**Background**

A consumer brand sells hobby aircraft through toy and electronics shops. It wants a GPS camera quadcopter for beginners aged 14 and over, who film outdoors in dry weather. A contract manufacturer will make it, 50,000 a year. That firm has moulding, press, machining, toolmaking and assembly shops. Its suppliers cover castings, sheet metal, gears, fasteners, springs, rubber, circuit boards, motors and packaging.

**Goals**

- Hover for nine minutes on one charge, at 74 W.
- Lift 3.4 N with each rotor at full power on a full pack.
- Hold its place outdoors within 3 m by satellite.
- Film without visible shake. The user sets the view before flight, from level to at least 50 degrees down.
- Show nose and tail by green and red lights.
- Let the owner change battery and propellers without tools. A propeller of the wrong hand must not seat.

**Constraints**

- Size: at most 570 mm square and 210 mm high, with everything fitted.
- Flying mass: at most 800 g.
- Battery: the brand's 7.4 V, 2,000 mAh pack, 85 x 34 x 18 mm and 105 g, with a female XT30 connector in one end and a pull tab at the other.
- Camera: the brand's Wi-Fi module, 13 x 11 x 29 mm, 2 W, with a 9 mm lens barrel.
- On the ground, the camera clears 30 mm of grass at any tilt.
- A flat drop of 0.5 m on to a hard floor does no damage.
- The blades stay off a flat wall that the craft bumps at 0.5 m/s.
- A blocked rotor stops the drive within half a second.
- Factory cost: at most 60 US dollars, for a shop price of 149.

The designer's answer:

## What has to be lifted

I estimate 620 g for the finished craft. A piece-by-piece allowance comes to about 690 g, so I size the drive for 690 g: 0.69 x 9.81 / 4 = 1.7 N a rotor in hover. At the 800 g limit it is 1.96 N. With a fifth of the pack left in reserve, 2 Ah x 7.4 V x 0.8 gives 11.8 Wh.

Rotor thrust hardly loads an arm. Even the upper half of an arm alone, an arch about 25 mm wide and 18 mm high with 1.3 mm walls, has a section modulus of about 180 mm³, and 3.4 N at 74 mm gives 1.4 MPa. Moulding and hard landings set the shells, not flight.

## Rotor size and drive

For a given thrust, power falls with propeller diameter and torque rises with it. I estimate 27 mN m in hover for a 238 mm propeller at 3,950 rpm.

| Option | In hover at 690 g, unless stated | Verdict |
|---|---|---|
| 180 mm propellers | about 98 W, 7.2 minutes | too short |
| 238 mm propellers | about 74 W, 9.6 minutes; 31 mN m at 800 g | chosen |
| 266 mm propellers | just fit 570 mm; 35 mN m at 800 g | need a larger gear and pod |
| Brushed motors, direct | 27 mN m needed, 5.5 rated | impossible with a small can |
| Brushless motors, direct | efficient and long-lived | four three-phase controllers strain the 60 dollars |
| Brushed motors, geared | one transistor and one diode each | chosen for cost |

Each drive has a 180-size brushed motor, a 12-tooth pinion and a 77-tooth wheel. At 89% efficiency the rotor gets 5.5 x 6.42 x 0.89 = 31.4 mN m rated and 54 mN m peak. Hover uses 86% of the rating. The peak turns the propeller at about 5,600 rpm, where I expect 3.4 N.

The rotors stand 248 mm apart, which leaves 10 mm between neighbouring discs.

## A drive that comes out in one piece

One carrier holds the motor and both bearings, so a single moulding sets the 17.8 mm gear centres. Its cup has three windows. In hover a motor takes 4.6 V x 3.7 A = 17 W and delivers 12.5 W, so about 4.5 W must leave as heat. Rotor wash passes through vents in the pod. Motor temperature over a whole pack is still to be measured; if it is too high, the vents must grow.

The 3 mm shaft runs in two 693 bearings, 22 mm apart between centres. Thrust goes through an E-clip into the lower bearing. A collar on the shaft seats and turns the propeller: a 4 mm square for clockwise rotors, a 4.5 mm hexagon for the others. Neither propeller seats on the other's collar. A lock nut in a finger cap clamps the hub on the collar, so no clamp load passes through wheel or bearings.

## Keeping blades off walls

Full rings would need rotors at least 264 mm apart and four times the rim length. A bump against a flat wall only reaches the outboard quarters, so each guard is a quarter rim on two lattice spokes. It reaches 132 mm from the axis, 13 mm beyond the blade tips. The rim lies about 8 mm under the blades, so it doesn't stop fingers or twigs from above. The firmware, which is still to come, must therefore start the rotors only on a deliberate two-step command, never at switch-on. The glass-filled blades also need a finger-strike test; if they cut, a softer grade must replace them, which may cost thrust.

## Camera below, battery from the tail

A servo would tilt the camera in flight, but the brief only asks for a setting before take-off. A friction pivot with end stops at 0 and 60 degrees costs far less.

The camera hangs on four hollow silicone dampers. At an estimated 0.14 N/mm each, 27 g swings at √(560 / 0.027) / 2π = 23 Hz. The rotors turn at 66 Hz in hover, well above it.

The pack slides in from the tail behind a latched door and plugs into a fixed XT30 socket. Its middle lies 7 mm behind centre. The camera lies about 36 mm ahead, and the two nearly balance.

Two hoop skids stand about 250 mm apart. Their legs are channels that deepen toward the belly, where bending is greatest. At full tilt the camera still clears the floor by 35 mm.

## Power, sensors and leads

The main board sits on grommets over the battery. Each motor pulse ends at 6.9 A, or 28 A for all four, just within the 30 A that the socket stands in short bursts. The other circuits add 0.5 A and the limit has a tolerance, so the firmware must cap the time at full power, by a heating test of the contacts. The slide switch works a main transistor that cuts everything behind it.

The satellite antenna lies under the plastic crown, on a shelf over the main board, so the upper shell carries no wire. The compass sits at the shelf's tail, over 60 mm from motors and battery leads. The rear motor plugs are only 28 mm from it in plan, so heading under power needs a test.

Motor and light pairs run along the arms, pressed into slots beside the screw wells. The camera lead leaves through the belly with slack for the tilt. GPS, compass and camera plugs differ, so they can't be swapped.

## Pieces and how they are made

At 50,000 a year moulds pay for themselves. One guard tool serves four corners, and one skid tool serves both sides.

| Pieces | Material | Process and what it asks |
|---|---|---|
| Shells, tray, door, shelf, caps, camera fork and case | ABS | injection moulded; shell walls 1.3 mm, draft 0.7 to 1 degree on most faces |
| Guards | PP | injection moulded; lattice open along the pull |
| Propellers, carriers | PA6-GF30 | injection moulded; stiff, and the carrier stands motor heat |
| Main gears | acetal | injection moulded; even sections |
| Lenses | PC | injection moulded, clear |
| Skids | PC | injection moulded, white; the granulate must be dry |
| Pinions | brass C360 | turned, hobbed |
| Shafts | stainless steel 420 | cold headed, rolled, hardened, ground |
| Dampers | silicone | moulded, stripped off a core |
| Friction washer | silicone | die-cut |
| Pads, tapes, barometer foam | foam | die-cut |
| Antenna shield | copper | stamped |
| Circuit boards | FR4 | etched and populated |

Motors, bearings, clips, screws, nuts, connectors, switch, heat sink and positioning module are bought.

## Building and opening it

The upper bearing and the motor go into the carrier first. The shaft with its wheel follows from above, then the lower bearing from below. In this order each bearing ring is pushed or backed on its own face. I estimate up to 660 N for the tightest fit, against a static rating of about 180 N if that push went through the balls.

The camera's fork and dampers go on first, because the dampers are drawn through the belly from inside the open shell. Switch, battery socket, door and tray go into the lower shell next, then lights, drives, main board and shelf. Twelve screws from below close the shells. Camera, skids, guards and propellers follow.

To change a motor, take off propellers, guards and skids, whose legs cover four of the shell screws, then open the shells and lift out its carrier. The pinion is smaller than the hole for the motor's boss, so it stays on the motor.

## Check against the brief

- Size: met, 512 x 512 x 184 mm of 570 x 570 x 210.
- Mass: met on estimate, 620 g, or 690 g with allowances, of 800 g.
- Nine minutes at 74 W: to be tested; 9.6 minutes calculated at 690 g. A craft at 800 g would fall short.
- 3.4 N a rotor: to be tested. It rests on estimated propeller figures, and thrust falls as the pack empties.
- Position within 3 m: to be tested.
- Steady picture: to be tested.
- Tilt: met, 60 degrees for the 50 asked. Whether friction holds the view in flight is to be tested.
- Lights: met, green at the nose and red at the tail.
- Grass: met, 35 mm at the worst tilt for 30 mm of grass.
- Battery: fit met, 34 x 18 mm in a bay of 35 x 18.6 mm. Pulling it off its plug by the tab is to be tested.
- Camera module: fit met, with room for 13.3 x 11.3 x 29.2 mm. Cooling isn't shown: the heat sink and case vents have to be worked out for 2 W in still air.
- Propellers: wrong hand excluded, met. The 4.5 mm hexagon can't enter a 4.1 mm square, nor the square's 5.4 mm corners a hexagon 5.3 mm across corners. Loosening the lock nut by fingers is to be tested.
- Drop of 0.5 m: missed. In ABS I would expect a leg to yield at about 70 N, or a flat drop of 0.25 m. The skids are therefore polycarbonate, which stores about 1.8 times the energy before it yields: 0.25 x 1.8 = 0.45 m, at about 95 N a leg. Heavier legs would cost flight time. The sockets in the belly are ABS and must take that higher force. Legs and sockets still have to be worked out for 0.5 m and drop-tested.
- Wall bump: to be tested. The guards are slender and yield at about 10 N upward on the rim. A bump brings 0.5 x 0.69 x 0.5² = 0.086 J; to stop it within 13 mm, a springy guard must bear 2 x 0.086 / 0.013 = 13 N inward. Rim and spokes have to be worked out for that.
- Blocked rotor: to be tested. The current limit is there; the firmware is still to come.
- Dry weather: met; pods and gears are open, so rain is excluded.
- Volume: moulds and bought parts suit 50,000 a year.
- 60 dollars: not costed; a priced parts list must come before release. Brushed geared drives, hand tilt and shared moulds serve it. The price is brush wear, so motors must be replaceable.

The model that follows doesn't yet have legs and sockets for the full 0.5 m, or any softer blades. Its release waits for the drop test, for the priced parts list and for the blades to be safe near hands.

design.py (build123d, millimetres) builds the pieces and their assembly, and ends with product, the parts list, where each made piece names the folder of its shop programs. Its other words: bodies: what moves as one, the first standing still; joins: how the copies of a body hold; joints: a tree, each at 0 in the pose drawn; after: joints that move first; holds_by: the pair that keeps a setting, or hand, or load; stops: copies that meet at the end of a range; couples: gears, screws, belts and cables; cables: drawn only; order: each copy with the way it comes from, and how far; show: about six seconds of the product at work; comes_out: pulls right out; limbs: a latch, tab or flap that bends as part of its piece; yearly: how many are made in a year; spec: the ratings, loads, sizes and flows of such a product; drives: what moves each axis; balances: it walks, flies, swims or balances. Part 1 of 2:

FILE: design.py
"""GPS camera quadcopter with four geared brushed drives, lattice guards and hoop skids. Nose toward -y."""

import math
from functools import cache

from build123d import *


# ---------------------------------------------------------------- airframe
# Along an arm, u runs outward from the middle of the craft and v across it.
ROTOR_XY = 124
ARM = ROTOR_XY * math.sqrt(2)
ARM_ANGLES = (45, 135, 225, 315)
BLADE_ANGLES = (139, 53, 131, 68)
WALL, RIB, DRAFT, RIB_DRAFT = 1.3, 0.75, 1, 0.7
SEAM_Z, SEAM_RADIUS = 131, 1030  # the shells meet on a shallow dome
LIP_HEIGHT, LIP_PLAY = 1, 0.2
POD_R, POD_FLAT_R = 21, 14.5
POD_ANGLES = (100, 75, 50, 25, 0)
# Half an arm, from the waist to the pod: (u, v) of the seam, of the crease on top and of the chine below; how full the flank is.
FLANK = [((39, 39), (28.5, 28.5), (29, 29), 0),
         ((49, 30), (39, 19), (40, 20.5), 0),
         ((60, 23), (52, 12), (53, 14.5), 0),
         ((72, 18), (66, 8), (67, 11), 0),
         ((86, 14.8), (83, 6), (84, 8.2), 0),
         ((103, 13), (103, 5), (103, 6.6), 0),
         ((122, 12.6), (122, 5), (122, 6.2), 0.1),
         ((139, 13.5), (139, 6), (139, 7), 0.3),
         ((152, 16), (153, 8.5), (153, 9.3), 0.6),
         ((162, 18.8), (164, 12), (164, 12.3), 0.9)]
# (distance from the middle, height) of the top and of the underside
CROWN = [(0, 154.5), (40, 151.5), (67, 148.4), (90, 145.5), (115, 142.8), (132, 141.8), (143, 143.3), (153, 147), (163, 150.2), (176, 151), (210, 150.5)]
KEEL = [(0, 104.5), (60, 105.5), (85, 106.8), (110, 107), (135, 105.3), (150, 102), (162, 99.7), (176, 98.5), (210, 98.5)]
BELLY_Z, BELLY_HALF, BELLY_FRONT, BELLY_REAR, BELLY_CORNER, BELLY_FLARE = 92, 31, -48, 53.6, 7, 20
FLOOR_Z = BELLY_Z + WALL
NECK_D, NECK_BORE, NECK_TOP = 11.4, 8.6, 154
OIL_HOLE_D, OIL_HOLE_AT = 4.5, 9.8
VENTS = [(45, 15.7, 34), (-45, 15.7, 34)]  # direction, inner radius and span round the rotor axis
VENT_WIDTH, VENT_SILL = 6, 142.5
SIDE_VENT = [(148, 7.9), (171, 15.3)]  # u, v of the ends of its inner edge; it lies over the motor
SIDE_WINDOW, SIDE_WINDOW_TOP = [(148, 12.3), (170, 17.6)], (111.5, 108.5)  # under the seam, beside the brushes

# Tapping screws of 2 mm and their bosses
PILOT_D, CLEAR_D, BOSS_D, WELL_D = 1.6, 2.2, 4.2, 4.4
ARM_SCREWS = [(91.5, 134.5), (137, 131.5)]  # u, height at which the bosses meet
WAIST_SCREW = (44, 20, 139)
CUP_D, CUP_DEPTH, CUP_PLAY = 6.4, 1.2, 0.2  # a cup under a screwed piece locates it on its boss
WIRE_SLOT, WIRE_RIB = 5.5, 113  # the arm's wires are pressed in between a screw's well and a rib: v of the rib, height of the slot's floor

# ---------------------------------------------------------------- guards
GUARD_R, GUARD_RIM, GUARD_CORNER, GUARD_TOP = 132, 8.5, 9, 152
RIM_END = (16, 6.5)  # the rim sweeps down into each spoke: length and fall
SPOKE_WIDTH, SPOKE_RAIL, SPOKE_ANGLE = 10, 1.6, 45
LATTICE_FROM, LATTICE_PITCH, LATTICE_CELLS, LATTICE_BAR = 24.5, 7.4, 13, 0.9
GUARD_Z = 125.5
SPOKE_UNDER = [(24, 0), (45, -2), (70, -4), (92, -3), (108, 2.5), (118, 10), (124, 16.5), (130, 19)]  # radius, height over the root
SPOKE_OVER = [(24, 6.3), (45, 4.3), (70, 2.3), (91, 3.5), (105, 9), (115, 16.5), (123, 20.6), (128, 21.5)]
GUSSET_ANGLES = (-41, -25, -8, 8, 25, 41)
SADDLE_THICK, SADDLE_HEIGHT, SADDLE_SPAN = 2.5, 7.5, 126
TONGUE_HALF, TONGUE_FROM, TONGUE_THICK, TONGUE_BOSS = 11.5, 6.6, 1.8, 6
GUARD_SCREW = (9.5, 7)  # from the rotor axis

# ---------------------------------------------------------------- skids
PAD_Z, PAD_X, PAD_Y = 105, 46, 53
PAD_IN, PAD_OUT, PAD_HALF, PAD_THICK = 9.5, 20, 8.8, 2.5
PEG_X, PEG_Y, PEG_HEIGHT, SKID_SCREW_X = 7, 12, 10, 41
# Down one leg: y, z, width, depth across the craft, wall; depth and wall grow with the bending moment
LEG = [(48.5, 110, 13, 19.5, 2.2), (53, 102.5, 13, 19, 2.2), (57.5, 95, 13, 18.5, 2.2), (66.5, 80, 12.5, 16.5, 2.1), (76.5, 61.5, 11.5, 13.5, 1.8),
       (85.5, 42, 11, 11, 1.4), (92, 25, 10, 9.5, 1.4), (95, 15.8, 9.5, 9, 1.4)]
RAIL_Z, RAIL_HEIGHT, RAIL_WIDTH, RAIL_BEND = 5.5, 7, 9.5, 7.6
SKID_BACK = [(120.5, 7), (115, 22.5), (102.5, 42), (86, 61.5), (68, 80.5), (53, 95.5), (PAD_X, PAD_Z - PAD_THICK)]  # x, z of the hoop's inner face
SKID_RIBS, FOOT_Y, FOOT_LENGTH = (33, 54), 84, 9

# ---------------------------------------------------------------- propellers
PROP_Z, PROP_R, HUB_D, HUB_HEIGHT = 155.5, 119, 14, 10
# radius, leading edge, trailing edge, height of the middle, pitch angle, thickness
BLADE = [(3.5, 5, -5, 5.4, 18, 3.4), (12, 7.5, -8, 5.4, 19, 3), (20, 10.3, -11.3, 5.6, 19.5, 2.4), (29, 11.8, -13, 5.7, 19.5, 2), (39, 11.7, -12.8, 5.7, 19, 1.7),
         (50, 11, -11.8, 5.7, 18.5, 1.5), (62, 10.1, -10.6, 5.7, 17, 1.4), (75, 9.1, -9.3, 5.8, 15.5, 1.3), (88, 8, -8, 6, 13.5, 1.2),
         (100, 7, -7, 6.1, 12, 1.1), (110, 6.2, -6.1, 6.3, 11, 1.1), (PROP_R, 5.5, -5.3, 6.5, 10.5, 1)]
BLADE_EDGE, BLADE_CAMBER, TIP_RADIUS = 0.7, 0.04, 8
SPIGOT_D, SPIGOT_HEIGHT = 6.4, 1  # the nut's seat
# A collar on the shaft carries and turns the propeller: sides, and size across them. Neither hand fits the other's
CLOCKWISE_KEY, ANTICLOCKWISE_KEY = (4, 4), (6, 4.5)
KEY_D, KEY_Z, KEY_HEIGHT, KEY_PLAY = 5.4, PROP_Z - 0.2, 2.6, 0.1
CAP_HEIGHT, CAP_GAP = 18.5, 0.1
NUT_Z, NUT_FLATS, NUT_HEXAGON, NUT_HEIGHT = PROP_Z + HUB_HEIGHT + SPIGOT_HEIGHT, 5.5, 2.4, 4  # ISO 10511 M3
NUT_GRIP, NUT_RIB = 5.15, 0.6  # across the cap's crush ribs, and their width: they grip nuts down to the standard's 5.32

# ---------------------------------------------------------------- geared drive
MODULE, WHEEL_TEETH, PINION_TEETH, SHIFT, BACKLASH = 0.4, 77, 12, 0.35, 0.05  # backlash of each of the two
CENTRES, RATIO, EFFICIENCY = MODULE * (WHEEL_TEETH + PINION_TEETH) / 2, WHEEL_TEETH / PINION_TEETH, 0.89
GEAR_Z, GEAR_WIDTH, GEAR_HUB, PINION_WIDTH = 138.5, 4, 6.4, 5
BEARING_BORE, BEARING_D, BEARING_WIDTH, BEARING_RING, BEARING_Z = 3, 8, 4, 4.4, (111.5, 133.5)  # 693ZZ
SHAFT_Z, SHAFT_LENGTH, SHAFT_THREAD, SHANK_D, KNURL_LENGTH = 109, 63, 7, 3.1, 8
CLIP_GROOVE, CLIP_D, CLIP_THICK, GROOVE_WIDTH = 2.3, 6, 0.6, 0.65  # DIN 6799
GROOVE_AT = BEARING_Z[0] - SHAFT_Z - CLIP_THICK
END_PLAY, LEAD_IN = 0.15, 0.3
MOTOR_Z, MOTOR_D, MOTOR_FLATS, MOTOR_LENGTH = 135.9, 20.4, 15.4, 32  # 180 can
MOTOR_BOSS, MOTOR_SHAFT, MOTOR_HOLES, MOTOR_TAB = 6.15, 2, 12.3, (-9, 4.5, 2.5 - MOTOR_LENGTH)
MOTOR_RATED, MOTOR_PEAK = 0.0055, 0.0095  # N m
CARRIER_Z, CARRIER_WALL, TUBE_D, CUP_WINDOW = 120.4, 1.6, 11, 8
CARRIER_SCREWS = [(-12.6, 13.2), (-12.6, -13.2), (-30.6, 0)]  # from the rotor axis

# ---------------------------------------------------------------- lights
LENS_U, LENS_LENGTH, LENS_WIDTH, LENS_TOP, LENS_EAR, LENS_SCREW = 113.5, 23.5, 20, 116, 1, 15.3
LIGHT_BOARD, LIGHT_PADS = (37, 10, 1), (-8.5, 1.4)

# ---------------------------------------------------------------- battery bay
PACK, PACK_FRONT, PACK_Z = (34, 85, 18), -35.25, 96.4
BAY_HALF, BAY_TOP, TRAY_Z, TRAY_FRONT = 17.5, 115, 99.4, -34
MOUTH_FLARE, MOUTH_LENGTH, RAMP, BULKHEAD_TOP = 1.2, 9, 20, 108  # the tunnel widens at its mouth, and the rails begin with ramps of so many degrees
STRIP_X = 24.5  # screws, dampers and the switch lie in a row on each side of the bay
TRAY_SCREWS_Y, SWITCH_Y, CAMERA_LEAD_Y = (-27, 38), 14, 0
SWITCH, SWITCH_TRAVEL = (4.4, 11.6, TRAY_Z - FLOOR_Z), 3
SOCKET_EARS, POLE_X, POLE_D, SOCKET, SHROUD = 8.5, 2.5, 2, (10.2, 8, 5.2), 5.8  # XT30
SOCKET_Y = PACK_FRONT - 0.3 - SOCKET[1] / 2  # the bulkhead stops the pack first
DOOR_HALF, DOOR_PEG, DOOR_BEAD, DOOR_SWING = 19.3, 2.8, 2, 100
HINGE_Y, HINGE_Z = BELLY_REAR - WALL - DOOR_PEG / 2 - 0.05, FLOOR_Z + DOOR_PEG / 2 + 0.1
DOOR_FACE, DOOR_BACK, DOOR_FOOT, DOOR_TOP = DOOR_PEG / 2 + 1.55, DOOR_PEG / 2 + 0.2, -2.6, BAY_TOP - HINGE_Z - 0.25  # from the hinge
LATCH_ROOT, LATCH_END, LATCH_BEAM, LATCH_BARB, LATCH_STOP, LATCH_SWING = -15.5, 8.5, 2.6, 5, 1.2, 4.1
BARB_HEIGHT, LATCH_SLIT = 1.15, 2.1
TRAY_END = HINGE_Y + DOOR_BACK - 0.28  # the door shuts on it
DOOR_PAD, DOOR_NUB = (20, 8, 4), (7, 3.4)

# ---------------------------------------------------------------- boards
BOARD_SIZE, BOARD_THICK, BOARD_Z, BOARD_HOLES, GROMMET = 60, 1.2, 123.5, (15, 26), (6.4, 4, 1.2)
EYELET = (3, 3.3, 5.5, 0.3)  # barrel across and long, flange across and thick
LEAD_GROMMET, CAMERA_LEAD = (9.5, 7.5, 1), 2
MOTOR_PLUG_AT, LIGHT_PLUG_AT, SIDE_PLUG_X, SENSOR_PLUG_AT = (24, 24), (26.3, 13), 26.3, (5.6, 26.3)
MOTOR_PLUG, SMALL_PLUG, SENSOR_PLUG = (7.9, 7, 16.5), (5.9, 4.5, 8), (9.9, 4.5, 8)  # JST VH and PH, mated
COMPASS_PLUG, LINK_PLUG = (6, 2.9, 6.3), (7.5, 3.5, 6.4)  # JST SH and ZH, mated
MOTOR_PITCH, SMALL_PITCH = 3.96, 2
BATTERY_PLUG_AT, BATTERY_PLUG_HEIGHT, BAROMETER_AT = (-4, -26), 17, (13.5, -3)
ANTENNA_AT, ANTENNA_D, ANTENNA_HOLE = (-26, -6.8), 0.8, 1.15
FOAM_D, FOAM_WINDOW, FOAM_RING, FOAM_COVER = 10, 4, 2, 3
SHELF_Z, SHELF_SIZE, COMPASS_Y, COMPASS_SIZE = 140, 33, 38, 13
LEG_Z = BOARD_Z - GROMMET[2] + EYELET[1] + EYELET[3]  # the shelf's legs stand on the eyelets
SHIELD, SHIELD_SIZE, TAPE = 0.2, 30, 1

# ---------------------------------------------------------------- camera
DAMPER_Y, DAMPER_PITCH, DAMPER_GAP = TRAY_SCREWS_Y[0], 24, 8
DAMPER_D, DAMPER_BALL, DAMPER_WALL, DAMPER_BORE, DAMPER_NECK, DAMPER_LIP = 13, 5, 0.6, 5.2, 7, 8.8
FORK_Z, FORK_THICK = BELLY_Z - DAMPER_GAP - WALL, 2.4
PIVOT_Y, PIVOT_Z, TILT = DAMPER_Y + 3, FORK_Z - 5.5, 60  # at half tilt the camera's weight hangs midway between the dampers
LUG_R, LUG_THICK, WASHER_GAP, CHEEK, PIVOT_HOLE = 4.5, 2, 0.8, 2, 3.2
WASHER_D = 6.5
CASE_X, CASE_Y, CASE, CASE_WALL = 12, -18.7, (36, 27, 16), 1.4  # x forward and y up from the pivot
CASE_SCREWS = [(-1.6, CASE_Y), (18, CASE_Y - 9.2)]
CASE_VENTS, CASE_VENT = (3.8, 7, 10.2), (1.7, 6.5, 3.5)  # x of each; width, and how far from the middle they begin, up and across
CAMERA_PLUG = (6.8, 3.2, 5)  # PicoBlade, mated
MODULE_X, MODULE_BOX, LENS_D, SNOUT_X = 19, (13, 11, 29), 9, 34
SINK, SINK_FINS = (10, 19, 19), 7


# ================================================================ shapes that several pieces share
def slope(degrees):
    return math.tan(math.radians(degrees))


def polar(r, degrees):
    return r * math.cos(math.radians(degrees)), r * math.sin(math.radians(degrees))


def pin(d, tip, root, draft=RIB_DRAFT, mode=Mode.ADD):
    """A drafted boss or cored hole along z at the current locations: d across at the height tip, wider toward root."""
    radii = (d / 2, d / 2 + abs(root - tip) * slope(draft))
    with Locations((0, 0, (tip + root) / 2)):
        if draft:
            Cone(*(radii if root > tip else radii[::-1]), abs(root - tip), mode=mode)
        else:
            Cylinder(d / 2, abs(root - tip), mode=mode)


def slab(x0, x1, y0, y1, tip, root, draft=RIB_DRAFT, corner=0.0):
    """A drafted rib, wall or pocket: the rectangle holds at the height tip, and grows toward root."""
    with BuildPart() as block:
        for z, grow in ((tip, 0), (root, abs(root - tip) * slope(draft))):
            with BuildSketch(Plane.XY.offset(z)), Locations(((x0 + x1) / 2, (y0 + y1) / 2)):
                sizes = abs(x1 - x0) + 2 * grow, abs(y1 - y0) + 2 * grow
                RectangleRounded(*sizes, corner + grow) if corner else Rectangle(*sizes)
        loft(ruled=True)
    return block.part


def cup():
    """A skirt under z = 0 that centres its piece on the top of a boss."""
    with BuildPart() as skirt:
        pin(CUP_D, -CUP_DEPTH, 0.3)
        pin(BOSS_D + CUP_PLAY, 0, -CUP_DEPTH, mode=Mode.SUBTRACT)
        pin(BOSS_D + CUP_PLAY, LEAD_IN - CUP_DEPTH, -CUP_DEPTH, 40, Mode.SUBTRACT)
    return skirt.part


def on_arms(*spots):
    """Places given as (u, v), on all four arms."""
    return Locations([Rot(0, 0, a) * Pos(u, v) for a in ARM_ANGLES for u, v in spots or [(0, 0)]])


def mirrored(x, y):
    return Locations((x, y), (-x, y))


def seam(r):
    return SEAM_Z - SEAM_RADIUS + math.sqrt(SEAM_RADIUS**2 - r**2)


def height(profile, r):
    (r0, z0), (r1, z1) = next(pair for pair in zip(profile, profile[1:]) if pair[1][0] >= r)
    return z0 + (z1 - z0) * (r - r0) / (r1 - r0)


def dome(profile, lift, to):
    """All between the height `to` and a profile, moved by lift and turned about the craft's axis; the seam if there is no profile."""
    reach = profile[-1][0] if profile else 260
    with BuildPart() as turned:
        with BuildSketch(Plane.XZ.rotated((0, 0, 11))):
            with BuildLine():
                if profile:
                    top = Spline([(r, z + lift) for r, z in profile], tangents=[(1, 0), (1, 0)])
                else:
                    top = ThreePointArc([(r, seam(r) + lift) for r in (0, reach / 2, reach)])
                Polyline(top @ 1, (reach, to), (0, to), top @ 0)
            make_face()
        revolve(axis=Axis.Z)
    return turned.part


def flank_rows():
    pod = lambda r, a: (ARM + polar(r, a)[0], polar(r, a)[1])
    return FLANK + [(pod(POD_R, a), pod(POD_FLAT_R, a), pod(POD_FLAT_R, a), 1) for a in POD_ANGLES]


def flank_point(row, side, s):
    """On the flank, from the seam (s = 0) to the crease or chine (s = 1)."""
    ease = lambda a, b: 3 * a * s * (1 - s) ** 2 + 3 * b * s * s * (1 - s) + s**3
    rim, edge = Vector(row[0]), Vector(row[1 if side > 0 else 2])
    full = row[3] if side > 0 else 0.5 + 0.2 * row[3]
    z0, z1 = seam(rim.length), height(CROWN if side > 0 else KEEL, edge.length)
    return rim + (edge - rim) * ease(0.09 - 0.04 * full, 0.48 - 0.28 * full) + Vector(0, 0, z0 + (z1 - z0) * ease(0.4 + 0.07 * full, 0.8 + 0.07 * full))


def flank_points(side, s, inset):
    rows = flank_rows()
    points = [flank_point(row, side, s) for row in rows]
    beside = [Vector(points[1].Y, points[1].X, points[1].Z), *points, Vector(points[-2].X, -points[-2].Y, points[-2].Z)]
    rises = [flank_point(row, side, s + 0.01) - flank_point(row, side, s - 0.01) for row in rows]
    ways = [(p - a).normalized() + (b - p).normalized() for a, p, b in zip(beside, points, beside[2:])]
    return [p + way.cross(rise).normalized() * inset * side for p, way, rise in zip(points, ways, rises)]


def flank_line(points):
    """A line round half an arm that runs on smoothly into its mirror images at the waist and at the tip."""
    rims = [Vector(row[0]) for row in flank_rows()]
    steps = [(b - a).length for a, b in zip(rims, rims[1:])]
    ends = [Vector(1, -1).normalized() * (points[1] - points[0]).length / steps[0], Vector(0, -1) * (points[-1] - points[-2]).length / steps[-1]]
    return Edge.make_spline(points, ends, parameters=[sum(steps[:k]) for k in range(len(rims))], scale=False)


def all_round(shapes):
    return [s.rotate(Axis.Z, a) for half in shapes for s in (half, half.mirror(Plane.XZ)) for a in ARM_ANGLES]


@cache
def hull(side, inset=0.0):
    """The flanks of the upper (1) or lower (-1) shell, lofted, and run on square past seam and crease."""
    rings = [flank_points(side, s, inset) for s in (-0.14, 0.1, 0.34, 0.58, 0.82, 1.07)]
    lines = [flank_line(ring) for ring in rings]
    ends = [flank_line([Vector(p.X, p.Y, z) for p in ring]) for ring, z in zip((rings[0], rings[-1]), (86, 164)[::side])]
    flanks = [Shell.make_loft([Wire([line]) for line in lines]).face(), Face.make_surface_from_curves(ends[0], lines[0]), Face.make_surface_from_curves(lines[-1], ends[1])]
    return Solid(Shell(all_round(flanks) + [Face(Wire(all_round([end]))) for end in ends])).fix()


def lip_band(inset, rise):
    """All inside the seam line, less inset, up to rise over the seam."""
    line = flank_line([Vector(p.X, p.Y, 104) for p in flank_points(1, 0, inset)])
    return Solid.extrude(Face(Wire(all_round([line]))), (0, 0, 40)) & dome(None, rise, 94)


# ================================================================ shells
@cache
def upper_body(inset):
    with BuildPart() as body:
        add(hull(1, inset))
        add(dome(CROWN, -inset, 89), mode=Mode.INTERSECT)
    return body.part


@cache
def lower_body(inset):
    with BuildPart() as body:
        add(hull(-1, inset))
        add(dome(KEEL, inset, 154), mode=Mode.INTERSECT)
    return body.part


def belly(inset=0.0):
    top = 128
    with BuildPart() as box:
        for z in (BELLY_Z + inset, top):
            rise = z - BELLY_Z
            front, rear = BELLY_FRONT - rise * slope(6) + inset, BELLY_REAR + rise * slope(DRAFT) - inset
            with BuildSketch(Plane.XY.offset(z)), Locations((0, (front + rear) / 2)):
                RectangleRounded(2 * (BELLY_HALF + rise * slope(BELLY_FLARE) - inset * 1.06), rear - front, BELLY_CORNER - inset + rise * 0.3)
        loft(ruled=True)
        fillet(box.edges().group_by(Axis.Z)[0], 2 - inset)
    return box.part


def pad_outline(grow=0.0):
    """The top of a skid's leg, round (0, 0)."""
    with BuildSketch() as outline:
        with BuildLine():
            EllipticalCenterArc((0, 0), PAD_OUT + grow, PAD_HALF + grow, start_angle=-90, arc_size=180)
            EllipticalCenterArc((0, 0), PAD_IN + grow, PAD_HALF + grow, start_angle=90, arc_size=180)
        make_face()
    return outline.sketch


def vent(direction, radius, span):
    """A notch in the pod's shoulder, open outward over a level sill."""
    with BuildPart() as steel:
        with BuildSketch(Plane.XY.offset(VENT_SILL)) as plan:
            Polygon((0, 0), polar(radius + VENT_WIDTH, direction - span / 2), polar(radius + VENT_WIDTH, direction + span / 2), align=None)
            Circle(radius, mode=Mode.SUBTRACT)
            fillet(plan.vertices(), 1)
        extrude(amount=12, taper=-DRAFT)
    return steel.part


def side_notch(edge, side):
    """The plan of a notch in an arm's flank, outside the line between two points."""
    (u0, v0), (u1, v1) = edge
    with BuildSketch() as plan:
        Polygon([(u, side * v) for u, v in ((u0, v0), (u1, v1), (u1, v1 + VENT_WIDTH + 2), (u0, v0 + VENT_WIDTH + 2))][::side], align=None)
        fillet(plan.vertices(), 1.5)
    return plan.sketch


def side_window(side):
    """Open outward under a roof that falls with the seam."""
    (u0, _), (u1, _) = SIDE_WINDOW
    high, low = SIDE_WINDOW_TOP
    with BuildPart() as steel:
        extrude(Pos(0, 0, high) * side_notch(SIDE_WINDOW, side), 16, dir=(0, 0, -1), taper=-DRAFT)
        with BuildSketch(Plane.XZ) as outline:
            Polygon((u0 - 0.6, 94), (u1 + 0.6, 94), (u1 - 0.4, low), (u0 + 0.4, high), align=None)
            fillet(outline.vertices().sort_by(Axis.Y)[2:], 3)
        extrude(amount=40, both=True, mode=Mode.INTERSECT)
    return steel.part


def guard_slot(reach=30):
    """The window for a guard's tongue, on the x axis; it widens outward."""
    with BuildPart() as slot:
        with BuildSketch(Plane.YZ.offset(ARM + 12)), Locations((0, GUARD_Z + TONGUE_BOSS / 2 + 0.15)):
            Rectangle(2 * TONGUE_HALF + 0.3, TONGUE_BOSS + 0.3)
        extrude(amount=reach, taper=-RIB_DRAFT)
    return slot.part


def waist_screws():
    return GridLocations(2 * WAIST_SCREW[0], 2 * WAIST_SCREW[1], 2, 2)


def screw_rows():
    """The places of the shell screws, each set with the height at which its bosses meet."""
    return [(on_arms((u, 0)), z) for u, z in ARM_SCREWS] + [(waist_screws(), WAIST_SCREW[2])]


@cache
def upper_outside():
    vents = [vent(*row) for row in VENTS]
    long_vents = [extrude(Pos(0, 0, VENT_SILL) * side_notch(SIDE_VENT, s), 12, taper=-DRAFT, mode=Mode.PRIVATE) for s in (1, -1)]
    with BuildPart() as openings:
        with on_arms():
            add(long_vents)
        with on_arms((ARM, 0)):
            pin(NECK_BORE, NECK_TOP - 8, NECK_TOP + 1)
            add(vents)
        with on_arms((ARM - OIL_HOLE_AT, 0)):
            pin(OIL_HOLE_D, NECK_TOP - 8, NECK_TOP, DRAFT)
    with BuildPart() as outside:
        add(upper_body(0))
        with on_arms((ARM, 0)):
            pin(NECK_D, NECK_TOP, NECK_TOP - 6, DRAFT)
        add(openings.solids(), mode=Mode.SUBTRACT)
    return outside.part


@cache
def upper_inside():
    """The room in the upper shell, and all under its rim"""
    ribs = [slab(u - RIB / 2, u + RIB / 2, -16, 16, z + 3.5, 156) for u, z in ARM_SCREWS]
    with BuildPart() as bosses:
        with on_arms():
            add(ribs)
        for places, z in screw_rows():
            with places:
                pin(BOSS_D, z, 157)
                pin(PILOT_D - 0.1, z + 8, z - 1, mode=Mode.SUBTRACT)
    with BuildPart() as inside:
        add(upper_body(WALL))
        add(lip_band(WALL / 2 - LIP_PLAY / 2, LIP_HEIGHT + LIP_PLAY))
        add(dome(None, 0, 74))
        add(bosses.solids(), mode=Mode.SUBTRACT)
    return inside.part


def make_upper_shell():
    """Its arms lie along x and y."""
    slot = guard_slot()
    with BuildPart() as shell:
        add(upper_outside(), rotation=(0, 0, -ARM_ANGLES[0]))
        add(upper_inside(), rotation=(0, 0, -ARM_ANGLES[0]), mode=Mode.SUBTRACT)
        with PolarLocations(0, 4):
            add(slot, mode=Mode.SUBTRACT)
    return shell.part


def guard_screws():
    return on_arms(*[(ARM + GUARD_SCREW[0], s * GUARD_SCREW[1]) for s in (1, -1)])


def skid_pads(x=PAD_X):
    """The four places where the skids meet the shell, x pointing outward."""
    return Locations([Rot(0, 0, a) * Pos(x, s * PAD_Y) for a in (0, 180) for s in (1, -1)])


def strip(*ys):
    return Locations([(s * STRIP_X, y) for y in ys for s in (1, -1)])


def dampers():
    return strip(DAMPER_Y - DAMPER_PITCH / 2, DAMPER_Y + DAMPER_PITCH / 2)


def lens_prism(grow, top):
    return slab(-LENS_LENGTH / 2 - grow, LENS_LENGTH / 2 + grow, -LENS_WIDTH / 2 - grow, LENS_WIDTH / 2 + grow, 104, top, corner=6 + grow)


def door_window(reach=16):
    """The opening in the tail; its edge in the floor stops the open door."""
    edge = HINGE_Y + DOOR_FACE * polar(1, DOOR_SWING)[0] + DOOR_FOOT * polar(1, DOOR_SWING)[1]
    with BuildPart() as window:
        with BuildSketch(Plane.XZ.offset(-edge)), Locations((0, BAY_TOP - 0.05)):
            RectangleRounded(2 * DOOR_HALF + 0.4, 30, 2, align=(Align.CENTER, Align.MAX))
        extrude(amount=reach, dir=(0, 1, 0), taper=-RIB_DRAFT)
    return window.part


@cache
def lower_outside():
    pad = extrude(Pos(0, 0, PAD_Z) * pad_outline(0.3), 9, mode=Mode.PRIVATE)
    socket = slab(-0.2, PEG_X + 0.2, -PEG_Y / 2 - 0.2, PEG_Y / 2 + 0.2, PAD_Z + PEG_HEIGHT + 0.3, PAD_Z - 1)
    vents = [slab(u - 0.9, u + 0.9, -8, 8, 103, 96, DRAFT, 0.8) for u in (ARM - 7, ARM - 3, ARM + 1)]  # under the pod
    vents += [slab(ARM - CENTRES - 6, ARM - CENTRES + 6, v - 0.9, v + 0.9, 105, 96, DRAFT, 0.8) for v in (-4.5, 0, 4.5)]
    windows = [side_window(s) for s in (1, -1)]
    slot = slab(-1.4, 1.4, -1.8 - SWITCH_TRAVEL / 2, 1.8 + SWITCH_TRAVEL / 2, FLOOR_Z + 0.5, BELLY_Z - 1)
    with BuildPart() as openings:
        with skid_pads():
            add(socket)
        with skid_pads(SKID_SCREW_X):
            pin(PILOT_D - 0.1, PAD_Z + 7, PAD_Z - 1)
        for places, z in screw_rows() + [(guard_screws(), GUARD_Z)]:  # wells for the screws
            with places:
                pin(WELL_D, z - WALL, 94)
                pin(CLEAR_D, z + 0.5, z - 2, 0)
        with dampers():
            pin(DAMPER_NECK, FLOOR_Z + 0.5, BELLY_Z - 1, 0)
            pin(DAMPER_NECK, BELLY_Z + LEAD_IN, BELLY_Z - 0.2, 45)
        with Locations((-STRIP_X, CAMERA_LEAD_Y)):  # the camera's plug passes here before the grommet goes in
            pin(LEAD_GROMMET[1], FLOOR_Z + 0.5, BELLY_Z - 1, 0)
        with Locations((STRIP_X, SWITCH_Y)):
            add(slot)
        with on_arms():
            add(vents)
    with BuildPart() as outside:
        add(lower_body(0))
        add(belly())
        with skid_pads():
            add(pad)
        add(openings.solids(), mode=Mode.SUBTRACT)
        with on_arms():
            add(windows, mode=Mode.SUBTRACT)
    return outside.part


def bay_ribs():
    """The rails under the pack and the ribs beside it, which begin with ramps, and the buttressed bulkhead that stops it"""
    toe, face, gap = HINGE_Y - 6.2, PACK_FRONT - (BULKHEAD_TOP - PACK_Z - 2) * slope(RIB_DRAFT), SOCKET[0] / 2 + 0.4
    rails = [slab(s * x, s * (x + 1), TRAY_FRONT, toe + 2, top, BELLY_Z) for s in (1, -1) for x, top in ((9, PACK_Z), (BAY_HALF + 0.3, TRAY_Z - 0.2))]
    with BuildPart() as ribs:
        add(rails)
        split(bisect_by=Plane(Pos(0, toe, FLOOR_Z) * Rot(-RAMP, 0, 0)), keep=Keep.BOTTOM)
        for s in (1, -1):
            add(slab(s * gap, s * (BAY_HALF + 1.3), face - 1.1, face, BULKHEAD_TOP, BELLY_Z))
            add(slab(s * 14, s * 14.9, BELLY_FRONT - 3, face - 0.5, BULKHEAD_TOP - 0.5, BELLY_Z))
            add(slab(s * (SOCKET_EARS - 0.4), s * (SOCKET_EARS + 0.4), SOCKET_Y + 1.5, face - 0.5, TRAY_Z - 0.2, BELLY_Z))
            add(slab(s * (BAY_HALF + 0.4), s * (BAY_HALF + 1.2), face - 0.5, TRAY_FRONT + 1, TRAY_Z - 0.4, BELLY_Z))
    return ribs.solids()


@cache
def lower_inside():
    """The room in the lower shell, and all over its rim"""
    over = dome(None, 0, 169) - lip_band(WALL / 2 + LIP_PLAY / 2, LIP_HEIGHT)
    tower = slab(-1.4, PEG_X + 1.4, -PEG_Y / 2 - 1.4, PEG_Y / 2 + 1.4, PAD_Z + PEG_HEIGHT + 0.3 + WALL, PAD_Z)
    ribs = [slab(u - RIB / 2, u + RIB / 2, -16, 16, WIRE_RIB, 102) for u, z in ARM_SCREWS]
    ribs += [slab(u - RIB / 2 + 0.1, u + RIB / 2 - 0.1, s * WIRE_SLOT, s * 16, seam(u) - 1.5, WIRE_RIB - 1) for u, z in ARM_SCREWS for s in (1, -1)]
    bay = bay_ribs()
    x, y = SWITCH[0] / 2 + 0.1, SWITCH[1] / 2 + 0.1
    nest = slab(-x - 1, x + 1, -y - 1, y + 1, FLOOR_Z + 3, BELLY_Z) - slab(-x, x, -y, y, BELLY_Z + 0.5, FLOOR_Z + 4)
    window = lens_prism(0.15, LENS_TOP + 4)
    posts = [(on_arms(*[(ARM + u, v) for u, v in CARRIER_SCREWS]), CARRIER_Z, 8), (on_arms((LENS_U - LENS_SCREW, 0), (LENS_U + LENS_SCREW, 0)), LENS_TOP - LENS_EAR, 5.5),
             (strip(*TRAY_SCREWS_Y), TRAY_Z, 5.7), (mirrored(SOCKET_EARS, SOCKET_Y), TRAY_Z, 5.7)]
    with BuildPart() as fittings:
        for places, z in screw_rows():
            with places:
                pin(WELL_D + 2, z, 94)
        with guard_screws():  # chamfered, for the guard's tongue to ride on to
            pin(WELL_D + 2, GUARD_Z - 2 * LEAD_IN, 94)
            pin(WELL_D + 2 - 4 * LEAD_IN, GUARD_Z, GUARD_Z - 2 * LEAD_IN, 45)
        with skid_pads():
            add(tower)
        with skid_pads(SKID_SCREW_X):
            pin(BOSS_D, PAD_Z + 8.3, PAD_Z)
        with on_arms():
            add(ribs)
        add(bay + [Pos(STRIP_X, SWITCH_Y) * nest])
        for places, z, depth in posts:
            with places:
                pin(BOSS_D, z, BELLY_Z)
                pin(PILOT_D - 0.1, z - depth, z + 1, mode=Mode.SUBTRACT)
    with BuildPart() as inside:
        add(lower_body(WALL))
        add(belly(WALL))
        add(over)
        add(fittings.solids(), mode=Mode.SUBTRACT)
        with on_arms((LENS_U, 0)):
            add(window)
    return inside.part


def make_lower_shell():
    with BuildPart() as shell:
        add(lower_outside())
        add(lower_inside(), mode=Mode.SUBTRACT)
        add(door_window(), mode=Mode.SUBTRACT)
    return shell.part


def make_lens():
    """It lies flush in the underside of an arm."""
    here = Pos(-LENS_U, 0, -LENS_TOP)
    skin, room = (here * Rot(0, 0, -ARM_ANGLES[0]) * lower_body(inset) for inset in (0, WALL))
    down = Pos(0, 0, -LENS_TOP)
    with BuildPart() as lens:
        add(down * lens_prism(0, LENS_TOP))
        add(skin, mode=Mode.INTERSECT)
        with BuildSketch():  # ears for the screws
            SlotCenterToCenter(2 * LENS_SCREW, 5)
        extrude(amount=-LENS_EAR)
        add(room & (down * lens_prism(-1.2, LENS_TOP + 1)), mode=Mode.SUBTRACT)
        with mirrored(LENS_SCREW, 0):
            pin(CLEAR_D, 1, -2, 0, Mode.SUBTRACT)
    return lens.part


# ================================================================ guard
def lattice_holes():
    """Diamonds down the middle of a spoke along x, and triangles at its sides."""
    half, bar = SPOKE_WIDTH / 2 - SPOKE_RAIL, LATTICE_BAR / math.sqrt(2)
    long, wide, holes = LATTICE_PITCH / 2 - bar, half - bar, []
    for k in range(LATTICE_CELLS):
        x = LATTICE_FROM + (k + 0.5) * LATTICE_PITCH
        shapes = [[(x - long, 0), (x, -wide), (x + long, 0), (x, wide)]]
        x += LATTICE_PITCH / 2
        shapes += [[(x - long, s * half), (x, s * bar), (x + long, s * half)][::s] for s in (1, -1) if k < LATTICE_CELLS - 1]
        for corners in shapes:
            low, high = height(SPOKE_UNDER, min(corners)[0]) - 3.5, height(SPOKE_OVER, max(corners)[0]) + 3.5
            top = Face(Wire.make_polygon([(*c, high) for c in corners]))
            holes.append(extrude(top, high - low, dir=(0, 0, -1), taper=0.6, mode=Mode.PRIVATE).solid())
    return holes


def guard_underside(lift=0.0):
    """The line of a guard's underside, from the axis to the rim."""
    raised = [(r, z + lift) for r, z in SPOKE_UNDER]
    return [Edge.make_line((0, lift), raised[0]), Edge.make_spline([Vector(p) for p in raised], [Vector(1, -0.05), Vector(1, 0.15)])]


def sector(radius, beyond, corner):
    """A quarter round on the x axis whose sides lie so far beyond the middles of the spokes."""
    with BuildSketch() as plan:
        Circle(radius)
        with Locations(Rot(0, 0, -SPOKE_ANGLE) * Pos(-beyond, -beyond)):
            Rectangle(2 * radius, 2 * radius, align=Align.MIN, mode=Mode.INTERSECT)
        fillet(plan.vertices().sort_by(Axis.X)[1:], corner)
    return plan.sketch


def rim_relief(grow=0.0):
    """Thins the rim from below, between the spokes"""
    span, (edge, z) = 2 * SPOKE_ANGLE - 11, SPOKE_UNDER[-1]
    with BuildPart() as relief:
        with BuildSketch(Plane.XZ.rotated((0, 0, -span / 2))):
            Polygon((edge - 11, 8), (edge + 0.5, 8), (edge + 0.5, z - 0.2 + grow), (edge - 11, z - 0.2 + grow), align=None)
        revolve(axis=Axis.Z, revolution_arc=span)
    return relief.part


def rim_end():
    """What is taken off the rim where it meets the spoke along x."""
    (length, fall), top = RIM_END, GUARD_TOP - GUARD_Z
    with BuildPart() as corner:
        with BuildSketch(Plane.YZ.offset(GUARD_R - 16)), Locations((length - SPOKE_WIDTH / 2 - 0.3, top - fall)):
            Rectangle(length + 2, fall + 2, align=(Align.MAX, Align.MIN))
            Ellipse(length, fall + 0.05, mode=Mode.SUBTRACT)
        extrude(amount=20)
    return corner.part


def make_guard():
    top, low, saddle_r = GUARD_TOP - GUARD_Z, -6, POD_R - 0.15
    with BuildPart() as guard:
        extrude(Pos(0, 0, low) * sector(GUARD_R + 0.3, SPOKE_WIDTH / 2 + 0.1, GUARD_CORNER), top + 2 - low, taper=0.7)
        extrude(Pos(0, 0, low) * sector(GUARD_R - GUARD_RIM - 0.3, 0.1 - SPOKE_WIDTH / 2, 3), top + 2 - low, taper=-0.7, mode=Mode.SUBTRACT)
        with BuildSketch(Plane.XZ.rotated((0, 0, 180))):  # the spokes sweep up into a rim of L section
            with BuildLine():
                add(guard_underside())
                Spline(SPOKE_OVER, tangents=[(1, -0.05), (1, 0.1)])
                Polyline(SPOKE_UNDER[-1], (GUARD_R + 1, SPOKE_UNDER[-1][1] + 2), (GUARD_R + 1, top), (GUARD_R - 2, top), (GUARD_R - 2.6, SPOKE_OVER[-1][1] + 1.2), SPOKE_OVER[-1])
                Polyline(SPOKE_OVER[0], (0, SPOKE_OVER[0][1]), (0, 0))
            make_face()
        revolve(axis=Axis.Z, mode=Mode.INTERSECT)
        pin(2 * saddle_r + SADDLE_THICK, -1, 12, 0, Mode.SUBTRACT)
        holes = lattice_holes()
        add([hole.rotate(Axis.Z, a) for hole in holes for a in (SPOKE_ANGLE, -SPOKE_ANGLE)], mode=Mode.SUBTRACT)
        add(rim_relief(), mode=Mode.SUBTRACT)
        with BuildSketch(Plane.XZ.offset(-0.5)):
            Polygon((GUARD_R - GUARD_RIM + 0.6, top - 6.5), (GUARD_R - 1.5, top - 6.5), (GUARD_R - 1.5, top - 0.4), (GUARD_R - 3, top - 0.4), align=None)
        rib = extrude(amount=1, mode=Mode.PRIVATE)
        add([rib.rotate(Axis.Z, a) for a in GUSSET_ANGLES])
        end = rim_end().rotate(Axis.Z, -SPOKE_ANGLE)
        add([end, end.mirror(Plane.XZ)], mode=Mode.SUBTRACT)
        with BuildSketch(Plane.XZ.rotated((0, 0, -SADDLE_SPAN / 2))):  # the saddle hugs the pod
            Polygon((saddle_r, 0), (saddle_r + SADDLE_THICK + 0.1, 0), (saddle_r + SADDLE_THICK, SADDLE_HEIGHT), (saddle_r + 0.1, SADDLE_HEIGHT), align=None)
        revolve(axis=Axis.Z, revolution_arc=SADDLE_SPAN)
        with BuildSketch():  # the tongue goes into the pod
            Circle(saddle_r + 0.8)
            with Locations((TONGUE_FROM, 0)):
                RectangleRounded(30, 2 * TONGUE_HALF, 2, align=(Align.MIN, Align.CENTER), mode=Mode.INTERSECT)
        extrude(amount=TONGUE_THICK)
        for v in (GUARD_SCREW[1], -GUARD_SCREW[1], TONGUE_HALF - 1.2, 1.2 - TONGUE_HALF):  # ribs from the tongue to the saddle
            add(slab(GUARD_SCREW[0], math.sqrt(saddle_r**2 - v**2) + 0.8, v - 0.6, v + 0.6, TONGUE_BOSS - 0.1, 1))
        with Locations(GUARD_SCREW, (GUARD_SCREW[0], -GUARD_SCREW[1])):
            pin(BOSS_D, TONGUE_BOSS, 1)
            pin(PILOT_D, -1, TONGUE_BOSS + 1, 0, Mode.SUBTRACT)
    return guard.part


# ================================================================ skid
def skid_back(z):
    return height([(-20, SKID_BACK[0][0])] + [(z, x) for x, z in SKID_BACK] + [(134, PAD_X - 30)], z)


def skid_section(y, z, width, depth, inset, lean):
    """A D section across the hoop, whose way leans by so many degrees from the y axis; it reaches past the inner face."""
    across, half, deep = Vector(0, *polar(1, lean + 90)), width / 2 - inset, depth - inset * (1.3 if z > 22 else 1)
    fall = (skid_back(z + 3) - skid_back(z - 3)) / 6
    spot = lambda s, x: Vector(skid_back(z) + x + fall * across.Z * s * half, y, z) + across * s * half
    poles = [spot(s, x) for s, x in ((-1.04, -2.5), (-1, 0.8 * deep), (-0.8, 1.12 * deep + 0.25), (0.8, 1.12 * deep + 0.25), (1, 0.8 * deep), (1.04, -2.5))]
    return Wire([Edge.make_bezier(*poles), Edge.make_line(poles[-1], poles[0])])


@cache
def skid_hoop(walls=0):
    """Two legs and the rail between them; with walls=1, the groove in them."""
    leans = [math.degrees(math.atan2(b[1] - a[1], b[0] - a[0])) for a, b in zip(LEG[:1] + LEG, LEG[1:] + LEG[-1:])]
    rows = [(*row[:4], walls * row[4], lean) for row, lean in zip(LEG, leans)]
    start = leans[-1]
    centre = LEG[-1][0] - polar(RAIL_BEND, start + 90)[0], RAIL_Z + RAIL_BEND
    for f in (0.25, 0.5, 0.75, 1):
        lean = start + (-180 - start) * f
        y, z = polar(RAIL_BEND, lean + 90)
        rows.append((centre[0] + y, centre[1] + z, LEG[-1][2] + (RAIL_HEIGHT - LEG[-1][2]) * f, LEG[-1][3] + (RAIL_WIDTH - LEG[-1][3]) * f, walls * LEG[-1][4], lean))
    sections = [skid_section(*row) for row in rows]
    with BuildPart() as hoop:
        add(Solid.make_loft(sections))
        add(Solid.make_loft(sections).mirror(Plane.XZ))
        extrude(Face(sections[-1]), 2 * centre[0], dir=(0, -1, 0))
        split(bisect_by=Plane.XY.offset(PAD_Z - PAD_THICK + 0.5), keep=Keep.BOTTOM)
    return hoop.part


@cache
def skid_inside():
    """All that lies inboard of the hoop's inner face."""
    with BuildPart() as inside:
        with BuildSketch(Plane.XZ):
            with BuildLine():
                Spline(SKID_BACK, tangents=[(0, 1), (-1, 1.05)], tangent_scalars=(0.6, 1))
                Polyline(SKID_BACK[-1], (PAD_X, 140), (10, 140), (10, -20), (SKID_BACK[0][0], -20), SKID_BACK[0])
            make_face()
        extrude(amount=130, both=True)
    return inside.part


@cache
def skid_outside():
    with BuildPart() as outside:
        add(skid_hoop())
        with BuildSketch(Plane.XZ.offset(-FOOT_LENGTH / 2)):  # a foot under each end of the rail
            x = SKID_BACK[0][0]
            Polygon((x - 1, 0), (x + 8.2, 0.12), (x + 8.6, 3.2), (x - 1, 3.4), align=None)
        foot = extrude(amount=FOOT_LENGTH, dir=(0, -1, 0), mode=Mode.PRIVATE)
        with Locations((0, FOOT_Y), (0, -FOOT_Y)):
            add(foot)
    return outside.part


def skid_pad():
    """The top of a leg, with the hollow peg that stands in the shell's socket."""
    fall = slope(RIB_DRAFT)
    low = PAD_Z - PAD_THICK - (PAD_X - SKID_SCREW_X) * fall
    with BuildPart() as pad:
        extrude(Pos(0, 0, PAD_Z) * pad_outline(), -2 * PAD_THICK)
        with BuildSketch(Plane.XZ):
            Polygon((-20, low + 20 * fall), (0, low), (20, low + 20 * fall), (20, PAD_Z + 1), (-20, PAD_Z + 1), align=None)
        extrude(amount=20, both=True, mode=Mode.INTERSECT)
        add(slab(0, PEG_X, -PEG_Y / 2, PEG_Y / 2, PAD_Z + PEG_HEIGHT, PAD_Z - 0.5))
        chamfer(pad.edges().group_by(Axis.Z)[-1], 2 * LEAD_IN)
        add(slab(1.7, PEG_X - 1.7, 1.7 - PEG_Y / 2, PEG_Y / 2 - 1.7, PAD_Z, PAD_Z + PEG_HEIGHT + 1), mode=Mode.SUBTRACT)
        with Locations((SKID_SCREW_X - PAD_X, 0)):
            pin(CLEAR_D, PAD_Z + 1, PAD_Z - 4, 0, Mode.SUBTRACT)
    return pad.part


@cache
def skid_hollow():
    """The groove along the hoop, between its cross ribs"""
    ribs = [Plane.YZ.offset(40) * slab(-110, 110, z - 0.5, z + 0.5, skid_back(z) - 43, skid_back(z) - 24) for z in SKID_RIBS]
    with BuildPart() as hollow:
        add(skid_hoop(1))
        split(bisect_by=Plane(Pos(SKID_SCREW_X, 0, PAD_Z - PAD_THICK) * Rot(0, RIB_DRAFT, 0)), keep=Keep.BOTTOM)
        add(ribs, mode=Mode.SUBTRACT)
        add(skid_inside())
    return hollow.part


def make_skid():
    pad = skid_pad()
    with BuildPart() as skid:
        add(skid_outside())
        add(skid_hollow(), mode=Mode.SUBTRACT)
        with Locations((PAD_X, PAD_Y), (PAD_X, -PAD_Y)):
            add(pad)
    return skid.part


# ================================================================ propeller
def blade_line(row, side, beyond=0.0):
    """Points from the trailing to the leading edge: on the back (1), the face (-1) or midway (0)."""
    r, lead, trail, z, pitch, thick = row
    chord, points = lead - trail, []
    for k in range(7):
        t = (k / 6 - 0.5) * (1 + 2 * beyond / chord) + 0.5
        swell = 6.75 * t * t * (1 - t) * 0.5 + 4 * t * (1 - t) * 0.5
        y = trail + chord * t
        points.append(Vector(r, y, z + (y - (lead + trail) / 2) * slope(pitch) + BLADE_CAMBER * chord * (4 * t * (1 - t) - 0.6) + side * (BLADE_EDGE + (thick - BLADE_EDGE) * swell) / 2))
    return points


def blade_section(row):
    back, face = blade_line(row, 1), blade_line(row, -1)[::-1]
    curve = lambda points: Edge.make_spline(points, parameters=list(range(len(points))))
    return Wire([curve(back), Edge.make_line(back[-1], face[0]), curve(face), Edge.make_line(face[-1], back[0])])


def key_outline(key, play=0.0):
    """The section of a shaft's collar: a square or a hexagon, within a circle."""
    sides, across = key
    with BuildSketch() as outline:
        RegularPolygon((across + play) / 2, sides, major_radius=False, rotation=45 * (sides == 4))
        Circle(KEY_D / 2 + play, mode=Mode.INTERSECT)
    return outline.sketch


@cache
def propeller_body():
    """Hub and blades, for turning anticlockwise."""
    with BuildPart() as blade:
        add(Solid.make_loft([blade_section(row) for row in BLADE]))
        with BuildSketch(), Locations((PROP_R - 0.05 - TIP_RADIUS, 0)):  # the tip is rounded
            Rectangle(2 * TIP_RADIUS, 3 * TIP_RADIUS, align=(Align.MIN, Align.CENTER))
            Circle(TIP_RADIUS, mode=Mode.SUBTRACT)
        extrude(amount=HUB_HEIGHT, mode=Mode.SUBTRACT)
    with BuildPart() as prop:
        pin(HUB_D - 0.2, HUB_HEIGHT, 0)
        with PolarLocations(0, 2):
            add(blade.part)
        pin(SPIGOT_D, HUB_HEIGHT + SPIGOT_HEIGHT, HUB_HEIGHT, DRAFT)
        with BuildSketch():  # the hub is cored beside a web that joins the blades
            Circle(HUB_D / 2 - 1.5)
            Circle(4, mode=Mode.SUBTRACT)
            Rectangle(HUB_D, 2.4, mode=Mode.SUBTRACT)
        extrude(amount=HUB_HEIGHT - 1.5, taper=RIB_DRAFT, mode=Mode.SUBTRACT)
        pin(SHANK_D + 0.05, -1, 20, 0, Mode.SUBTRACT)
    return prop.part


def propeller(body, key):
    """The socket for the shaft's collar has a lead-in, and its floor is the propeller's seat"""
    seat = KEY_Z + KEY_HEIGHT - PROP_Z
    with BuildPart() as prop:
        add(body)
        extrude(key_outline(key, KEY_PLAY), seat, mode=Mode.SUBTRACT)
        pin(key[1] + KEY_PLAY - 0.1, 2 * LEAD_IN, -0.1, 45, Mode.SUBTRACT)
    return prop.part


def make_propeller_ccw():
    return propeller(propeller_body(), ANTICLOCKWISE_KEY)


def make_propeller_cw():
    return propeller(mirror(propeller_body(), Plane.XZ, mode=Mode.PRIVATE), CLOCKWISE_KEY)

def make_cap():
    """The grip of the propeller's lock nut, which is pressed in between six crush ribs."""
    r, top, nut = HUB_D / 2 - 0.1, CAP_HEIGHT - CAP_GAP, SPIGOT_HEIGHT - CAP_GAP
    mouth, shoulder = nut + 0.1, nut + NUT_HEXAGON
    with BuildPart() as cap:
        with BuildSketch(Plane.XZ):
            with BuildLine():
                Spline((r, 0), (r - 0.6, 7), (r - 2.3, 13), (r - 4.6, 17.2), (0, top), tangents=[(-0.03, 1), (-1, 0)], tangent_scalars=(1, 0.9))
                Polyline((0, top), (0, top - 2.5), (1.3, top - 2.5), (2.45, 13), (2.65, shoulder), (2.65, mouth), (4.1, mouth), (4.2, 6), (5.1, 6), (5.45, 0), (r, 0))
            make_face()
        revolve(axis=Axis.Z)
        with BuildSketch():
            RegularPolygon(NUT_FLATS / 2, 6, major_radius=False)
        extrude(amount=shoulder, mode=Mode.SUBTRACT)
        with PolarLocations((NUT_GRIP + NUT_RIB) / 2, 6, 30):  # a rib on each flat runs out in the bore above
            pin(NUT_RIB, mouth, 8, 0)
        pin(NUT_GRIP - 0.1, mouth + 0.8, mouth - 0.1, 30, Mode.SUBTRACT)
        with PolarLocations(r + 0.6, 3):  # finger flutes
            pin(4.4, 7.5, top + 1, 3, Mode.SUBTRACT)
    return cap.part


# ================================================================ geared drive
def gear_radii(teeth, shift):
    """Root and tip."""
    return MODULE * (teeth / 2 + shift - 1.25), MODULE * (teeth / 2 + shift + 1)


def gear_outline(teeth, shift, first):
    """Involute teeth of 20 degrees; the first is centred on that angle."""
    pressure, pitch_r = math.radians(20), MODULE * teeth / 2
    base, (root, tip) = pitch_r * math.cos(pressure), gear_radii(teeth, shift)
    involute = lambda a: math.tan(a) - a
    thick = MODULE * (math.pi / 2 + 2 * shift * math.tan(pressure)) - BACKLASH
    half = lambda r: math.degrees(thick / (2 * pitch_r) + involute(pressure) - involute(math.acos(min(base / r, 1))))
    start = max(base, root)
    with BuildLine() as tooth:
        for side in (-1, 1):
            ThreePointArc([polar(r, side * half(r)) for r in (start, (start + tip) / 2, tip)])
            if root < base:
                Line(polar(root, side * half(root)), polar(base, side * half(base)))
        ThreePointArc([polar(tip, side * half(tip)) for side in (-1, 0, 1)])
        ThreePointArc(polar(root, half(root)), polar(root, 180 / teeth), polar(root, 360 / teeth - half(root)))
    with BuildSketch() as outline:
        make_face([edge.rotate(Axis.Z, first + 360 * k / teeth) for k in range(teeth) for edge in tooth.edges()])
    return outline.sketch


def make_main_gear():
    """Pressed on to the shaft's knurl from below, until its hub meets the collar."""
    rim, web, top = 2 * gear_radii(WHEEL_TEETH, -SHIFT)[0] - 2.4, 1.3, KEY_Z - GEAR_Z
    with BuildPart() as gear:
        extrude(gear_outline(WHEEL_TEETH, -SHIFT, 180 + 180 / WHEEL_TEETH), GEAR_WIDTH)
        pin(rim, (GEAR_WIDTH - web) / 2, -1, 3, Mode.SUBTRACT)
        pin(rim, (GEAR_WIDTH + web) / 2, GEAR_WIDTH + 1, 3, Mode.SUBTRACT)
        pin(GEAR_HUB, top, GEAR_WIDTH / 2)
        pin(GEAR_HUB + 0.3, 0, GEAR_WIDTH / 2, 3)
        pin(BEARING_RING - 0.1, BEARING_Z[1] + BEARING_WIDTH + END_PLAY - GEAR_Z, 0, 2)  # bears on the inner ring only
        with PolarLocations(8.6, 6):
            Cylinder(2.9, 3 * GEAR_WIDTH, mode=Mode.SUBTRACT)
        pin(BEARING_BORE + 0.02, -2, KNURL_LENGTH, 0, Mode.SUBTRACT)  # slides over the journal, and is 0.08 tight on the knurl
        pin(BEARING_BORE + 0.02, KNURL_LENGTH, KNURL_LENGTH + 0.5, 15, Mode.SUBTRACT)
        pin(BEARING_BORE + 0.28, KNURL_LENGTH + 0.49, top + 1, mode=Mode.SUBTRACT)
    return gear.part


def make_pinion():
    """It is smaller than the motor's boss, so a motor goes in and out with its pinion on."""
    with BuildPart() as pinion:
        extrude(gear_outline(PINION_TEETH, SHIFT, 0), PINION_WIDTH)
        Cylinder(MOTOR_SHAFT / 2, 3 * PINION_WIDTH, mode=Mode.SUBTRACT)
        chamfer(pinion.edges().filter_by(GeomType.CIRCLE).filter_by(lambda e: e.radius < 1.1 and e.length > 6).sort_by(Axis.Z)[-1], LEAD_IN)
    return pinion.part


def shaft_profile(journal=BEARING_BORE, thread=BEARING_BORE):
    """Radius and height up a rotor shaft: journal, knurl and shank, collar, the propeller's journal, thread."""
    knurl, collar, start = GEAR_Z - SHAFT_Z, KEY_Z - SHAFT_Z, SHAFT_LENGTH - SHAFT_THREAD
    r, shank, key, tip = journal / 2, SHANK_D / 2, KEY_D / 2, thread / 2
    return [(0, 0), (r - LEAD_IN, 0), (r, LEAD_IN), (r, knurl - 0.3), (shank, knurl), (shank, collar), (key, collar), (key, collar + KEY_HEIGHT - LEAD_IN), (key - LEAD_IN, collar + KEY_HEIGHT),
            (shank, collar + KEY_HEIGHT), (shank, start - 0.4), (tip, start), (tip, SHAFT_LENGTH - LEAD_IN), (tip - LEAD_IN, SHAFT_LENGTH), (0, SHAFT_LENGTH)]


def rotor_shaft(key):
    """Hardened, ground for the bearings, M3 at the top; the knurl in the main gear is drawn plain"""
    with BuildPart() as shaft:
        with BuildSketch(Plane.XZ):
            Polygon(shaft_profile(), align=None)
            with Locations((CLIP_GROOVE / 2, GROOVE_AT)):
                Rectangle(1, GROOVE_WIDTH, align=Align.MIN, mode=Mode.SUBTRACT)
        revolve(axis=Axis.Z)
        extrude(key_outline(key), SHAFT_LENGTH, mode=Mode.INTERSECT)
    return shaft.part


def make_shaft_cw():
    return rotor_shaft(CLOCKWISE_KEY)


def make_shaft_ccw():
    return rotor_shaft(ANTICLOCKWISE_KEY)


def make_clip():
    """An E-clip: it carries the thrust into the lower bearing's inner ring."""
    with BuildPart() as clip:
        with BuildSketch():
            Circle(CLIP_D / 2)
            Circle(CLIP_GROOVE / 2, mode=Mode.SUBTRACT)
            Rectangle(CLIP_D, 0.84 * CLIP_GROOVE, align=(Align.MIN, Align.CENTER), mode=Mode.SUBTRACT)
        extrude(amount=CLIP_THICK)
    return clip.part


def can_outline(grow=0.0):
    with BuildSketch() as outline:
        Circle(MOTOR_D / 2 + grow)
        Rectangle(MOTOR_FLATS + 2 * grow, 2 * MOTOR_D, mode=Mode.INTERSECT)
    return outline.sketch


def cup_windows():
    """Three notches open the carrier's cup to the air, from its roof down to the flange."""
    half, inner, outer = CUP_WINDOW / 2, MOTOR_HOLES / 2 + 2.6, MOTOR_D / 2 + 4
    plans = [(-half, half, inner, outer), (-half, half, -inner, -outer), (-outer, 1.5 - MOTOR_FLATS / 2, -half - 0.5, half + 0.5)]
    return [Pos(-CENTRES, 0) * slab(*plan, CARRIER_WALL, MOTOR_Z - CARRIER_Z + 3, corner=0.8) for plan in plans]


def make_carrier():
    """Motor cage and bearing tube in one moulding; the origin is on the rotor axis, under the flange."""
    roof, (low, high) = MOTOR_Z - CARRIER_Z, (z - CARRIER_Z for z in BEARING_Z)
    at_motor = Pos(-CENTRES, 0)
    web = slab(-CENTRES + MOTOR_FLATS / 2 + 0.5, -4, -1.2, 1.2, roof + CARRIER_WALL, 1)
    skirt, windows = cup(), cup_windows()
    with BuildPart() as carrier:
        with BuildSketch() as flange:
            with Locations(CARRIER_SCREWS):
                Circle(CUP_D / 2 + 0.1)
            Circle(TUBE_D / 2 + 0.5)
            make_hull()
            add(at_motor * can_outline(1.9))
        extrude(amount=CARRIER_WALL)
        extrude(at_motor * Pos(0, 0, 1) * can_outline(1.5), roof + CARRIER_WALL - 1, taper=RIB_DRAFT)
        pin(TUBE_D - 0.3, high + BEARING_WIDTH, 1)
        pin(TUBE_D - 0.15, low, 1)
        add(web)
        with Locations(CARRIER_SCREWS):
            add(skirt)
        add(windows, mode=Mode.SUBTRACT)
        extrude(at_motor * Pos(0, 0, roof) * can_outline(0.1), -roof - 1, taper=-RIB_DRAFT, mode=Mode.SUBTRACT)
        for mouth, way in ((low, 1), (high + BEARING_WIDTH, -1)):  # seats for 693 bearings, which crush eight ribs that are 0.09 tight
            pin(BEARING_D + 0.12, mouth - way, mouth + way * BEARING_WIDTH, 0, Mode.SUBTRACT)
            with PolarLocations(BEARING_D / 2 + 0.555, 8, 22.5):
                pin(1.2, mouth + way * 0.8, mouth + way * (BEARING_WIDTH + 0.5), 0)
            pin(BEARING_D - 0.2, mouth + way * 1.6, mouth - way * 0.1, 13, Mode.SUBTRACT)
            pin(BEARING_D - 1.4, (low + high + BEARING_WIDTH) / 2, mouth, mode=Mode.SUBTRACT)
        with Locations(at_motor):
            pin(MOTOR_BOSS + 0.05, roof - 1, roof + 3, 0, Mode.SUBTRACT)
            with GridLocations(1, MOTOR_HOLES, 1, 2):
                pin(CLEAR_D, roof - 1, roof + 3, 0, Mode.SUBTRACT)
        with Locations(CARRIER_SCREWS):
            pin(CLEAR_D, -1, 3, 0, Mode.SUBTRACT)
    return carrier.part


def make_motor():
    """The shaft leaves the face at z = 0."""
    with BuildPart() as motor:
        extrude(can_outline(), -MOTOR_LENGTH)
        pin(MOTOR_BOSS, 1.7, -MOTOR_LENGTH - 1.2, 0)
        with Locations(MOTOR_TAB, (MOTOR_TAB[0], -MOTOR_TAB[1], MOTOR_TAB[2])):
            Box(3, 0.4, 2)
        pin(13.6, -4.5, -MOTOR_LENGTH + 3.5, 0, Mode.SUBTRACT)
        pin(MOTOR_SHAFT + 0.05, 2, -MOTOR_LENGTH - 2, 0, Mode.SUBTRACT)
        with GridLocations(1, MOTOR_HOLES, 1, 2):
            pin(2, 0, -3.5, 0, Mode.SUBTRACT)
    return motor.part
